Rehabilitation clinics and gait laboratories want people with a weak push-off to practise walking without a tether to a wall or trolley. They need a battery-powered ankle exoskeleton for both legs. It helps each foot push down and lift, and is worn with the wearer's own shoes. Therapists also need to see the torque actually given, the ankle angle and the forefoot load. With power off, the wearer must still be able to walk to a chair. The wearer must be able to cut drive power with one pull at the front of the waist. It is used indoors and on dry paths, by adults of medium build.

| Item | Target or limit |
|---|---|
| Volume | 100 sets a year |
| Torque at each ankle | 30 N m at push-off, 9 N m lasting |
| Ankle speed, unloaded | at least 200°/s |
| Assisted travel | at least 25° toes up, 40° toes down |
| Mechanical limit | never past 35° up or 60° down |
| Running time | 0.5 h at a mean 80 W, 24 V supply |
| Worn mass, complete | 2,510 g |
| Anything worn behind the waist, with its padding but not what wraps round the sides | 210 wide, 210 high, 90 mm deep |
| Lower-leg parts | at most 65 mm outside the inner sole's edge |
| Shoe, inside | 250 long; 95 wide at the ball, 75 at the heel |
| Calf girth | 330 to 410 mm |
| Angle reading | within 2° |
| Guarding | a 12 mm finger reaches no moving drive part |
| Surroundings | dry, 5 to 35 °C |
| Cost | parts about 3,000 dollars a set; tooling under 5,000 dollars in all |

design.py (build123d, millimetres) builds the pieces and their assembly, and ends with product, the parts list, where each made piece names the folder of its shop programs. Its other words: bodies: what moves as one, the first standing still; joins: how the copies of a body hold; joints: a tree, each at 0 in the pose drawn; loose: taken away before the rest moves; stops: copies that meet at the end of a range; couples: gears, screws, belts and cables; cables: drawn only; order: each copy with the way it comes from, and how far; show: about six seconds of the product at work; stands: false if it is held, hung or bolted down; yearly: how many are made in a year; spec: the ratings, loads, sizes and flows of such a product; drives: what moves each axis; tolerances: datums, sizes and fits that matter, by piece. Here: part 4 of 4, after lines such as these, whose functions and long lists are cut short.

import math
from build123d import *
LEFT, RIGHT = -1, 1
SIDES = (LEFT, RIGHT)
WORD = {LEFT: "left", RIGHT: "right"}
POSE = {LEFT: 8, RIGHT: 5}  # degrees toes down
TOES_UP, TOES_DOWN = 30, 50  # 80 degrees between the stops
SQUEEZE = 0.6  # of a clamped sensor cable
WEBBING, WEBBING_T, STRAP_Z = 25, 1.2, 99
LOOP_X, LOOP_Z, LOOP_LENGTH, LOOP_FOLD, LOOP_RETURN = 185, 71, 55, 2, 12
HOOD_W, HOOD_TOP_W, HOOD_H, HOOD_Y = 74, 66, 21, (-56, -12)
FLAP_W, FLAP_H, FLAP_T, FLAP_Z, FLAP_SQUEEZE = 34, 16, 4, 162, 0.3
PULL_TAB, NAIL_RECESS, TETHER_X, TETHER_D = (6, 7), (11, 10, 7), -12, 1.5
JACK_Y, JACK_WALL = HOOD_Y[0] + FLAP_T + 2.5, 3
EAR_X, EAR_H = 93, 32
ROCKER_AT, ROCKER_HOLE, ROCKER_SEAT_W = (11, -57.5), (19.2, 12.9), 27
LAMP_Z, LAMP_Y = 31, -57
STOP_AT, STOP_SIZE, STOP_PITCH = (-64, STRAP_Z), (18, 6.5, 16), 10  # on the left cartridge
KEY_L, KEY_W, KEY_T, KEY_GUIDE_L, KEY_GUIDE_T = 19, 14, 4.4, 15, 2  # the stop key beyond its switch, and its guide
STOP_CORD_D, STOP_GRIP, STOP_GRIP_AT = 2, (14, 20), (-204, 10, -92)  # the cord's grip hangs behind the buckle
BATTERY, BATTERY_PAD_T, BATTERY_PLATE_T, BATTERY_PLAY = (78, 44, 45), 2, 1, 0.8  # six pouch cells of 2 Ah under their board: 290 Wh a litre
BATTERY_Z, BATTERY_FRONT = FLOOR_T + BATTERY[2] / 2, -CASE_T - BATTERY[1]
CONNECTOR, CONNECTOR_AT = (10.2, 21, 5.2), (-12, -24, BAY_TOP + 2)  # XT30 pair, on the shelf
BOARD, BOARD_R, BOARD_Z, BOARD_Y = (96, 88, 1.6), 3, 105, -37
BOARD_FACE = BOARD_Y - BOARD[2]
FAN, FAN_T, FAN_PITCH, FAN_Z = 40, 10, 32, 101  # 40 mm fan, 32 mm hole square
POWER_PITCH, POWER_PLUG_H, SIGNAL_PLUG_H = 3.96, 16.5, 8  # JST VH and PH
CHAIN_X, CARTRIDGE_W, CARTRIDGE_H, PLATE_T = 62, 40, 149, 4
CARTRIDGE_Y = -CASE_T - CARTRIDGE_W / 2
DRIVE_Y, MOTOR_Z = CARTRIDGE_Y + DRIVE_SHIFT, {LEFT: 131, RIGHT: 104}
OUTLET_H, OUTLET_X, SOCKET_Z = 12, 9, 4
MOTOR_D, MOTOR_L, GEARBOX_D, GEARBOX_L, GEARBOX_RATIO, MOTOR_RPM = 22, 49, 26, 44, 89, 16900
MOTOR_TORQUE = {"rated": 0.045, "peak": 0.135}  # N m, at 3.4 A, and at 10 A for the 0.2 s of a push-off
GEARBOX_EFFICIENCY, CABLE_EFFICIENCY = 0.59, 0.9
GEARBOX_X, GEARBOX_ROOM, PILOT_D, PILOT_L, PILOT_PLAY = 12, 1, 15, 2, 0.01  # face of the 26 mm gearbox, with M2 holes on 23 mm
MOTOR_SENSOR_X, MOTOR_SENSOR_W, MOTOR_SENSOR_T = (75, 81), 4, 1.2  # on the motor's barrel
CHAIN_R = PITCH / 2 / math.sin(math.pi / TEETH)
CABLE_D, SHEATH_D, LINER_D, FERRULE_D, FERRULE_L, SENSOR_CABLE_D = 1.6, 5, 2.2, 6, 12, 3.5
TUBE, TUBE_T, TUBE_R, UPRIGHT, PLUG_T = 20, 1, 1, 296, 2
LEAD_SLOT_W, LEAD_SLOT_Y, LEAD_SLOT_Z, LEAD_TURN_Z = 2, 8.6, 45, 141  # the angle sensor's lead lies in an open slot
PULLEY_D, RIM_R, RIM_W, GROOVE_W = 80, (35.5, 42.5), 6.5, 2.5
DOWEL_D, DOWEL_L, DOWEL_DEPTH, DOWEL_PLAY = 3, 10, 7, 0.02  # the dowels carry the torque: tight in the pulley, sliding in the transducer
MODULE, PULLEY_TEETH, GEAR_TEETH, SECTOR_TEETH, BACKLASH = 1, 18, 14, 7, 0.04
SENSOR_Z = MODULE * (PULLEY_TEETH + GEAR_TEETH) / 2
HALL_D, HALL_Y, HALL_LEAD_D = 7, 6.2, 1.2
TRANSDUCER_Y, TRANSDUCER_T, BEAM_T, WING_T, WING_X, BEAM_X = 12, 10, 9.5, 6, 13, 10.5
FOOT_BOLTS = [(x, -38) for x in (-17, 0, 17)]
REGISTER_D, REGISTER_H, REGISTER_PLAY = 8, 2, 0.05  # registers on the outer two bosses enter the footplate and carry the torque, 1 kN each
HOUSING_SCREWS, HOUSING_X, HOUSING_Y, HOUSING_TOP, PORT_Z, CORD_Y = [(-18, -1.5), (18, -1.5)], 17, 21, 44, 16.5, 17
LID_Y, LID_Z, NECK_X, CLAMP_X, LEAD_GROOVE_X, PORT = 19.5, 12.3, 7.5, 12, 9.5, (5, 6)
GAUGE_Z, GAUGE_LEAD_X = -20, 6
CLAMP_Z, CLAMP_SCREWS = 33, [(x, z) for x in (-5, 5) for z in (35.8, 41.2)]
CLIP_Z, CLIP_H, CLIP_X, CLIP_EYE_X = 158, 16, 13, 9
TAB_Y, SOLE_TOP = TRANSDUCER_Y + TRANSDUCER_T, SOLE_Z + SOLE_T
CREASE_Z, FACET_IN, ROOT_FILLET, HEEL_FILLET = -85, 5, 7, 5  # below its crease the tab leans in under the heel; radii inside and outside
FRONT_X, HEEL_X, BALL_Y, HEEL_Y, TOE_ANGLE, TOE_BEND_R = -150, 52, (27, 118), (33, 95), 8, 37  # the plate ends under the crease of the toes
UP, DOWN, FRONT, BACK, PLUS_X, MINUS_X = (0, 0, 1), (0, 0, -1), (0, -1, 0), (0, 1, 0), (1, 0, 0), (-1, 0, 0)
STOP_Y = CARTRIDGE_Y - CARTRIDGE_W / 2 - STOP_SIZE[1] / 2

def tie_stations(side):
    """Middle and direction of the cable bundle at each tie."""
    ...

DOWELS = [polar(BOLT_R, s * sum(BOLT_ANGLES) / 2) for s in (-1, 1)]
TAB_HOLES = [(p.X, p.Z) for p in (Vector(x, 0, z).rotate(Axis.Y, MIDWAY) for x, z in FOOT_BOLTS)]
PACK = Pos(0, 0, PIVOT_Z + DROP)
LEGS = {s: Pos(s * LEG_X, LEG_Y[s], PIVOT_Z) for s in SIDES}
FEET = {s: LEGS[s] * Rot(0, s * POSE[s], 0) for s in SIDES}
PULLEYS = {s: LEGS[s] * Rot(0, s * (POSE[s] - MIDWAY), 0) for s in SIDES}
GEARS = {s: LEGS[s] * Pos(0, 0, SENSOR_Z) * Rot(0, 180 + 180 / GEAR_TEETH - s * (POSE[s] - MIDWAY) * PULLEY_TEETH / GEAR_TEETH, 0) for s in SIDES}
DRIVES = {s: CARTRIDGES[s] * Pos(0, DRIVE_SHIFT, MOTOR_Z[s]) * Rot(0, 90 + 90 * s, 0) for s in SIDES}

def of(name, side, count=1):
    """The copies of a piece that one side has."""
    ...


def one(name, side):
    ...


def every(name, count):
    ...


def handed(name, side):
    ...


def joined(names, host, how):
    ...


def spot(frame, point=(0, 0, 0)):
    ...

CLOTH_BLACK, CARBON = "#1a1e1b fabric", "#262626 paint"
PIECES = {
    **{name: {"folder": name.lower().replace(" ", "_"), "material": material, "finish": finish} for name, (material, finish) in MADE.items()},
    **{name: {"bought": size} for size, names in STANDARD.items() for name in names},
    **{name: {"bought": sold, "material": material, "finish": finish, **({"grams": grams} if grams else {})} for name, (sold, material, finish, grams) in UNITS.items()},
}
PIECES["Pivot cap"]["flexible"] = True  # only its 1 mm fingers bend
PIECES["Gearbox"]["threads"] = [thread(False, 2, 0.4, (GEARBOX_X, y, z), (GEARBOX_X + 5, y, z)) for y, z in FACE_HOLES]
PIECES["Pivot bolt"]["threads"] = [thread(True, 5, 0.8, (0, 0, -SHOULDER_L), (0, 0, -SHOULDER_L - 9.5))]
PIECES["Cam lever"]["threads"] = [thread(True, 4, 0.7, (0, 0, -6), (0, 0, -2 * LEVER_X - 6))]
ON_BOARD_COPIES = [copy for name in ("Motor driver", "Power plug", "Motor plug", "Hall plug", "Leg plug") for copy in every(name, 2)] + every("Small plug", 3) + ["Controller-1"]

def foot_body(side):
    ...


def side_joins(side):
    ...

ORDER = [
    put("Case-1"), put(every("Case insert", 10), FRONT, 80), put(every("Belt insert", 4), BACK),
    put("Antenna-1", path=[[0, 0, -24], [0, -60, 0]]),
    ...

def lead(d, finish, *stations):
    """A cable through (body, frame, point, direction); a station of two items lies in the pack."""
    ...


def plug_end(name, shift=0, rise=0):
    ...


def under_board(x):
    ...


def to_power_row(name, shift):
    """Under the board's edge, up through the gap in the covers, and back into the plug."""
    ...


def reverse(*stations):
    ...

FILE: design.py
def connector_end(end, pole):
    x, y, z = CONNECTOR_AT
    return (x + 2.5 * pole, y + end * CONNECTOR[1] / 2, z + CONNECTOR[2] / 2), BACK


def leg_leads(side):
    word = WORD[side]
    shank = lambda toward_toe, y, z, way: ("frame", LEGS[side], (side * toward_toe, y, z), (side * way[0], *way[1:]))
    foot = lambda toward_toe, y, z, way, frame=PULLEYS: (f"{word} foot", frame[side], (side * toward_toe, y, z), (side * way[0], *way[1:]))
    relief, in_slot, on_tube = side * (CHAIN_X - OUTLET_X - (SENSOR_CABLE_D - SQUEEZE) / 2), LEAD_SLOT_Y + 0.7, TUBE / 2 + 0.7
    slack = [(-23, 17, 135, (-1, 0, -0.7)), (-39, 18, 110, DOWN), (-25, 19, 82, (1, 0, -0.9))]
    return [
        lead(SENSOR_CABLE_D, "black rubber", *reverse(((side * 24, -33, 61), (0, -1, -0.7)), ((side * 25, -42, UNDER_BOARD + 0.5), FRONT), ((side * 31, -53, 68), UP), ((side * 33, -54, 104), UP), plug_end(f"{word} leg")),
             ((side * 30, -20, 65), (side, 0.3, 0)), ((side * 44, -19, 52), (side * 0.3, 0, -1)), ((side * 47, -20, 36), (side * 0.3, -0.1, -1)),
             ((relief, CARTRIDGE_Y, OUTLET_H + 2), DOWN), ((relief, CARTRIDGE_Y, -2), DOWN), *((point - Vector(side * 3.6, 0, 0), way) for point, way in tie_stations(side)),
             shank(0, 9, 370, (0.2, 0.05, -1)), shank(20, 5, UPRIGHT, (0.15, 0, -1)), shank(22, 5, 228, DOWN), shank(7, 16, 188, (-0.8, 0.2, -0.8)),
             shank(-CLIP_EYE_X, CORD_Y, CLIP_Z + CLIP_H / 2, DOWN), shank(-CLIP_EYE_X, CORD_Y, CLIP_Z - CLIP_H / 2 + 2, DOWN), *(shank(*station) for station in slack),
             foot(0, CORD_Y, HOUSING_TOP + 3, DOWN), foot(0, CORD_Y, CLAMP_Z - 2, DOWN), foot(0, CORD_Y - 1.5, PORT_Z + 10.5, DOWN)),
        # The angle sensor's lead is laid in from outside, with its plug on: potted in the slots of hub and clevis, and taped up the back of the upright.
        # It comes down the slack loop in one sleeve with the sensor cable, and is clamped beside it.
        lead(HALL_LEAD_D, "black rubber", shank(0, HALL_Y + 1, SENSOR_Z - 2, (0, 0.7, 1)), shank(0, in_slot, SENSOR_Z + 3.5, UP), shank(0, in_slot, LEAD_SLOT_Z - 6, UP), shank(0, on_tube, LEAD_SLOT_Z, UP),
             shank(0, on_tube, LEAD_TURN_Z - 9, UP), shank(-9, 19, LEAD_TURN_Z, MINUS_X), *(shank(x, y + 2.4, z, way) for x, y, z, way in slack),
             foot(-LEAD_GROOVE_X, CORD_Y - 0.5, HOUSING_TOP + 2, DOWN), foot(-LEAD_GROOVE_X, CORD_Y - 0.5, CLAMP_Z - 0.5, DOWN), foot(-15, CORD_Y, 27.5, MINUS_X),
             foot(-27, CORD_Y, 22, DOWN), foot(-HOUSING_X - 4, CORD_Y, PORT_Z, PLUS_X)),
        *(lead(0.8, "red plastic", foot(s * (BEAM_X + 0.7), CORD_Y, GAUGE_Z + 4, (0, 1, 0.5)), foot(s * 10.5, 22.5, -8, UP), foot(s * 10.5, 22.5, 2, UP),
               foot(s * GAUGE_LEAD_X, TAB_Y + 0.2, 9.5, UP), foot(s * GAUGE_LEAD_X, LID_Y - 1, LID_Z + 0.7, UP), foot(s * 3, CORD_Y - 1.5, PORT_Z + 1.5, UP)) for s in (-1, 1)),
        lead(1, "red plastic", *(foot(*station, FEET) for station in (
            (45, 67, SOLE_TOP + 0.8, FRONT), (48, HEEL_Y[0] + 6, SOLE_TOP + 0.8, FRONT), (47, 31.5, SOLE_TOP + 8, (0, -0.3, 1)), (42, 26, CREASE_Z + 7, UP), (39, 23, -52, (0, -0.3, 1)))),
             foot(35, 17.5, -25, UP), foot(37, CORD_Y, 0, UP), foot(HOUSING_X + 4, CORD_Y, PORT_Z, MINUS_X)),
    ]


POLES, PHASES = ((1, "red plastic"), (-1, "black plastic")), ((-1, "red plastic"), (0, "black plastic"), (1, "white plastic"))
MOTOR_END, BEHIND_GEARBOX = GEARBOX_X + GEARBOX_L + MOTOR_L - CHAIN_X, DRIVE_Y + GEARBOX_D / 2 + 2.5
BATTERY_TOP, UNDER_BOARD, ROCKER_TOP, STOP_FOOT = BATTERY_Z + BATTERY[2] / 2, BOARD_Z - BOARD[1] / 2 - 3.5, 17.1, STOP_AT[1] - STOP_SIZE[2] / 2 - 4
# Rails and loads
#   24 V, 10 A at peak (the legs push off in turn): battery > XT30 > battery plug > slow fuse of 10 A on the board > stop plug > power switch > emergency pull-stop > stop plug > both drivers.
#   5 V, 1 A: converter on the board, from the switched 24 V > controller, fan (fan lead), status lamp (lamp lead).
#   3.3 V, 0.6 A: regulator on the board, from the 5 V > radio, both amplifiers, and the leg sensors through the six-core sensor cables.
#   Each motor: its driver by three wires of 0.75 mm2 (3.4 A, and 10 A at peak); its Hall sensors: that driver's 5 V and inputs by a six-core lead.
#   Each motor's thermistor: joined to the Hall lead at the motor's end > its ground and sixth core > an analogue input of the controller.
#   Radio: its socket on the board > coaxial lead > film antenna.
#   Each strain bridge: gauge leads > leg socket in the connector housing > sensor cable > instrumentation amplifier > controller.
#   Each angle sensor and force film: its own plug and socket > leg socket > sensor cable > an analogue input of the controller.
#   Charging, 1 A: socket > charger plug > fuse of 2 A > diode, which keeps the socket dead > main fuse > the battery's protection board.
#   There are no brakes. The leads of the battery's door and of the fan have slack to lay their covers aside; each multi-core lead is drawn as one
CABLES = [
    *(lead(2, finish, ((4 - 2 * s, -43, BATTERY_TOP), UP), ((-4 - 2 * s, -43.5, 53 - s), (-1, 0, 0)), connector_end(-1, s)) for s, finish in POLES),
    *(lead(2, finish, connector_end(1, s), ((-12 + 2.5 * s, -9, 58), UP), ((-11 + 2 * s, -18, 62), FRONT), *to_power_row("battery", 2 * s)) for s, finish in POLES),
    lead(2, "red plastic", *reverse(((6.4, -62, 62), UP), plug_end("stop", -2)), ((18, -58, 48), (1, 0, -0.4)), ((32, -57, 36), DOWN), ((20, -57, 27), MINUS_X),
         ((ROCKER_AT[0] + 2, ROCKER_AT[1], ROCKER_TOP), DOWN)),
    lead(2, "red plastic", ((ROCKER_AT[0] - 2, ROCKER_AT[1], ROCKER_TOP), UP), ((-2, -58, 22), MINUS_X), ((-26, -58, 17), MINUS_X), ((-44, -52.5, 34), (-0.5, 0.2, 1)), ((-57, -47, 64), UP),
         ((STOP_AT[0] + 7, STOP_Y, STOP_FOOT), UP)),
    lead(2, "red plastic", ((STOP_AT[0] + 1, STOP_Y, STOP_FOOT), DOWN), ((-62, -47, 56), DOWN), ((-46, -52.5, 45), (1, -0.4, 0)), ((-20, -62, 46), PLUS_X), ((10.4, -63, 60), UP), plug_end("stop", 2)),
    *(lead(1.2, finish, ((s, JACK_Y + 13, FLAP_Z), BACK), ((12, -24 - s, FLAP_Z), PLUS_X), ((24 - s, -36, 159), FRONT), ((24 - s, -44.5, 152), (0, -0.2, -1)), ((25 - s, -50, 146.5), (0.3, -1, -0.4)),
           ((30, -54, 143 - s), PLUS_X), plug_end("charger", rise=-s)) for s, finish in POLES),
    *(lead(1.6, finish, ((MOTOR_END, -17 - 1.8 * k, MOTOR_Z[LEFT] + 6), PLUS_X), ((51, -14 - 1.8 * k, 129), (0, 0.5, -1)), ((44 + k, -8 - 1.5 * k, 119 - k), (-1, 0.3, -0.8)),
           ((36 + 2 * k, BEHIND_GEARBOX, 104), (-0.3, 0, -1)), ((18 + 2 * k, -14, 76), (-0.3, -0.4, -1)), *to_power_row("left motor", POWER_PITCH * k)) for k, finish in PHASES),
    *(lead(1.6, finish, ((-MOTOR_END, -17 + 1.8 * k, MOTOR_Z[RIGHT] - 5), MINUS_X), ((-51, -17 + 1.8 * k, 91), DOWN), ((-42, -17 + 1.8 * k, 81 + k), (1, 0, -0.2)),
           ((-20 + 2 * k, -16, 74), (0.3, -0.4, -1)), *to_power_row("right motor", POWER_PITCH * k)) for k, finish in PHASES),
    *(lead(1.5, "#3060b0 plastic", *start, ((s * 27, -26, 66), (0, -1, -1)), under_board(s * 27), ((s * 27, -51, 61), (0, -0.5, 1)), ((s * 36, -54, 74), (s, 0, 0.6)), plug_end(name)) for s, name, start in (
        (1, "left Hall", [((MOTOR_END, -22, MOTOR_Z[LEFT] + 6), PLUS_X), ((51, -18.5, 129), (0, 0.6, -1)), ((47, -11.5, 118), (-0.5, 0.6, -1)), ((43, BEHIND_GEARBOX, 102), (-0.1, 0, -1)),
                          ((36, -14, 82), (-0.6, -0.6, -1))]),
        (-1, "right Hall", [((-MOTOR_END, -22, MOTOR_Z[RIGHT] - 6), MINUS_X), ((-51, -22, 90), DOWN), ((-42, -22, 79), (1, 0, -0.5))]))),
    *(lead(1, finish, ((FAN / 2, -54, FAN_Z - 12 - s), PLUS_X), ((24, -57, 100), UP), ((29, -57.5 + s / 2, 120), PLUS_X), ((36 + s / 2, -57, 102), DOWN), plug_end("fan", rise=-s)) for s, finish in POLES),
    *(lead(1, finish, ((0.6 * s, LAMP_Y + 4.3, LAMP_Z), UP), ((0.6 * s, LAMP_Y + 4.3, LAMP_Z + 7), UP), ((-14, -54, 40 + s), (-1, 0, -0.5)), ((-32 + s, -54, 34), (-0.3, 0, 1)),
           ((-29 + s, -56.5, 57), UP), ((-35 + s, -57, 80), (-0.4, 0, 1)), plug_end("lamp", rise=-s)) for s, finish in POLES),
    *(lead(0.8, "white plastic", ((-s * (MOTOR_SENSOR_X[1] - CHAIN_X), DRIVE_Y, MOTOR_Z[s] - s * 11.7), (-s, 0, 0)), ((-s * 40, DRIVE_Y, MOTOR_Z[s] - s * 11.7), (-s, 0, 0)),
           ((-s * 46, -24, MOTOR_Z[s] - s * 9.5), (0, -0.3, s)), ((-s * MOTOR_END, -25.5, MOTOR_Z[s] - s * 6), (s, 0, 0))) for s in SIDES),
    lead(1.1, "black plastic", ((-17, -29, FLAP_Z + 8.1), FRONT), ((-24, -42, 158), DOWN), ((-24, -44.5, 152), (0, -0.2, -1)), ((-25, -50, 146.5), (-0.3, -1, -0.4)),
         ((-30, -54, 143), MINUS_X), ((-34, -47, 143), BACK), ((-34, BOARD_FACE, 143), BACK)),
    # The socket cover's cord is knotted at both ends; its slack lies in the hood.
    lead(TETHER_D, CLOTH_BLACK, ((-26, -20, FLAP_Z), FRONT), ((-20, -30, FLAP_Z + 5), PLUS_X), ((TETHER_X, JACK_Y + JACK_WALL + 2, FLAP_Z), FRONT), ("socket cover", PACK, (TETHER_X, HOOD_Y[0], FLAP_Z), FRONT)),
    # The stop cord runs from the key along the belt, under its loop and through the strap's keeper to the buckle, at the wearer's front. It also keeps the pulled key
    lead(STOP_CORD_D, CLOTH_BLACK, ("stop key", PACK, (STOP_AT[0] - STOP_SIZE[0] / 2 - KEY_L + 6, STOP_Y, STOP_AT[1]), MINUS_X), ((-EAR_X - 4, STOP_Y, STOP_AT[1]), MINUS_X),
         *(((x, -WEBBING_T - LOOP_FOLD, STRAP_Z - 8), MINUS_X) for x in (25 - LOOP_X, -LOOP_X - WEBBING / 2 + 2)), ((-204, -6, 70), DOWN), ((-202, -5, 20), DOWN), ((-202, -2.4, -18), DOWN),
         ((-203.4, -2.4, -46), DOWN), ((-203.4, 4, -57), (0, 0.6, -1)), (Vector(STOP_GRIP_AT) + Vector(0, 0, 4), DOWN), (Vector(STOP_GRIP_AT) - Vector(0, 0, 6), DOWN)),
    *leg_leads(LEFT), *leg_leads(RIGHT),
]

CABLE_RATIO = PULLEY_D / 2 / CHAIN_R
ANKLE_SPEED = round(MOTOR_RPM * 6 / GEARBOX_RATIO / CABLE_RATIO)  # unloaded
ANKLE_TORQUE = {duty: round(torque * GEARBOX_RATIO * GEARBOX_EFFICIENCY * CABLE_RATIO * CABLE_EFFICIENCY, 1) for duty, torque in MOTOR_TORQUE.items()}
POSITION = {"H7": 0.02, "h8": 0.03}  # of reamed or bored holes, and of milled registers: together the registers' play
LOCATED = {  # the dowel holes and registers that carry the torque from piece to piece
    "Pulley": [([x, TRANSDUCER_Y - DOWEL_D, z], "H7") for x, z in DOWELS],
    "Torque transducer": [([x, TRANSDUCER_Y + DOWEL_D, z], "H7") for x, z in DOWELS] + [([x + REGISTER_D / 2, TAB_Y + REGISTER_H / 2, z], "h8") for x, z in FOOT_BOLTS[::2]],
    **{f"{WORD[s].title()} footplate": [([-s * (x + REGISTER_D / 2), TAB_Y + REGISTER_H / 2, z], "H7") for x, z in TAB_HOLES[::2]] for s in SIDES},
}


def stride(left, right, seconds):
    """Ankle angles in degrees toes down."""
    return {"move": {"left ankle": left - POSE[LEFT], "right ankle": right - POSE[RIGHT]}, "seconds": seconds}


product = {
    "name": "Wearable cable-driven ankle exoskeleton robot",
    "yearly": 100,
    "pieces": PIECES,
    "bodies": {
        "frame": ["Case-1"],
        "socket cover": ["Socket cover-1"],
        "stop key": ["Emergency stop key-1"],
        **{f"{WORD[s]} foot": foot_body(s) for s in SIDES},
        **{f"{WORD[s]} sprocket": of("Sprocket", s) + of("Gearbox shaft", s) + of("Tip bearing inner ring", s) + of("Block bearing inner ring", s) for s in SIDES},
        **{f"{WORD[s]} sensor gear": of("Gear shaft", s) + of("Magnet", s) for s in SIDES},
    },
    "joins": [
        # Screws without a lock nut get thread lock. The taut cables keep ferrules and crimps seated; neither is listed
        *joined(every("Case insert", 10) + every("Belt insert", 4), "Case-1", "press"), *joined(every("Shell insert", 2), "Outer shell-1", "press"),
        ["Power switch-1", "Battery cover-1", "snap"], *joined(["Battery plate-1", "Status lamp-1"], "Battery cover-1", "glue"), *joined(every("Battery pad", 2), "Battery plate-1", "glue"),
        # Each plug is drawn in one with its socket; only the socket is glued or soldered, and the plug pulls out
        *joined(["Battery connector-1", "Antenna-1"], "Case-1", "glue"), *joined(ON_BOARD_COPIES, "Main board-1", "solder"),
        *joined(every("Stop insert", 2), "Left cartridge-1", "press"),
        *joined(["Belt facing-1", "Belt lining-1"], "Belt binding-1", "sew"), *joined(["Belt stiffener-1", "Belt lining-1"], "Belt pad-1", "glue"),
        # Buckles and keeper are threaded on the webbing, which slides through them to fit the waist
        ["Buckle socket-1", "Left waist strap-1", "sew"], ["Buckle plug-1", "Right waist strap-1", "sew"], ["Strap keeper-1", "Left waist strap-1", "sew"],
        *side_joins(LEFT), *side_joins(RIGHT),
    ],
    # Cuff height (cam lever) and cable slack (tensioners) are set by hand before use, and are drawn as set, without joints
    "joints": [joint for s in SIDES for joint in (
        {"name": f"{WORD[s]} ankle", "type": "hinge", "on": "frame", "moves": f"{WORD[s]} foot", "at": spot(LEGS[s]), "axis": [0, s, 0], "range": [-TOES_UP - POSE[s], TOES_DOWN - POSE[s]]},
        {"name": f"{WORD[s]} sprocket", "type": "hinge", "on": "frame", "moves": f"{WORD[s]} sprocket", "at": spot(DRIVES[s]), "axis": list(PLUS_X)},
        {"name": f"{WORD[s]} sensor gear", "type": "hinge", "on": "frame", "moves": f"{WORD[s]} sensor gear", "at": spot(GEARS[s]), "axis": [0, s, 0]})]
    + [{"name": "socket cover", "type": "slide", "on": "frame", "moves": "socket cover", "at": spot(PACK, (0, HOOD_Y[0], FLAP_Z)), "axis": list(FRONT), "range": [0, 20], "loose": True},
       {"name": "stop key", "type": "slide", "on": "frame", "moves": "stop key", "at": spot(PACK, (STOP_AT[0], STOP_Y, STOP_AT[1])), "axis": list(MINUS_X), "range": [0, 20], "loose": True}],
    "stops": [{"joint": f"{WORD[s]} ankle", "at": end - POSE[s], "between": [one("Pulley", s), one("Clevis", s)]} for s in SIDES for end in (-TOES_UP, TOES_DOWN)],
    "couples": [couple for s in SIDES for couple in (
        {"follows": f"{WORD[s]} sprocket", "drive": f"{WORD[s]} ankle", "ratio": CABLE_RATIO, "between": [one("Sprocket", s), one("Pulley", s)], "belt": handed("chain and cables", s)},
        {"follows": f"{WORD[s]} sensor gear", "drive": f"{WORD[s]} ankle", "ratio": -PULLEY_TEETH / GEAR_TEETH, "between": [one("Gear shaft", s), one("Pulley", s)]})],
    "drives": [{"joint": f"{WORD[s]} ankle", "by": [one("Gearbox", s), one("Gearbox shaft", s)], **ANKLE_TORQUE, "speed": ANKLE_SPEED, "brake": False} for s in SIDES],
    "tolerances": {piece: {"general": "ISO 2768-mK", "features": [{"at": at, "size": size, "position": POSITION[size]} for at, size in features]} for piece, features in LOCATED.items()},
    "cables": CABLES,
    "order": ORDER,
    "show": [stride(-12, 10, 0.7), stride(30, -15, 0.8), stride(0, -8, 0.6), stride(-15, 30, 0.9), stride(-8, 0, 0.6), stride(30, -15, 0.9), stride(-15, 30, 1), stride(POSE[LEFT], POSE[RIGHT], 0.6)],
    "stands": False,
    "spec": {"grams": 2510, "volts": 24, "watts": 80, "run_hours": 0.5, "loads": [{"joint": f"{WORD[s]} ankle", "newton_metres": 30} for s in SIDES]},
}
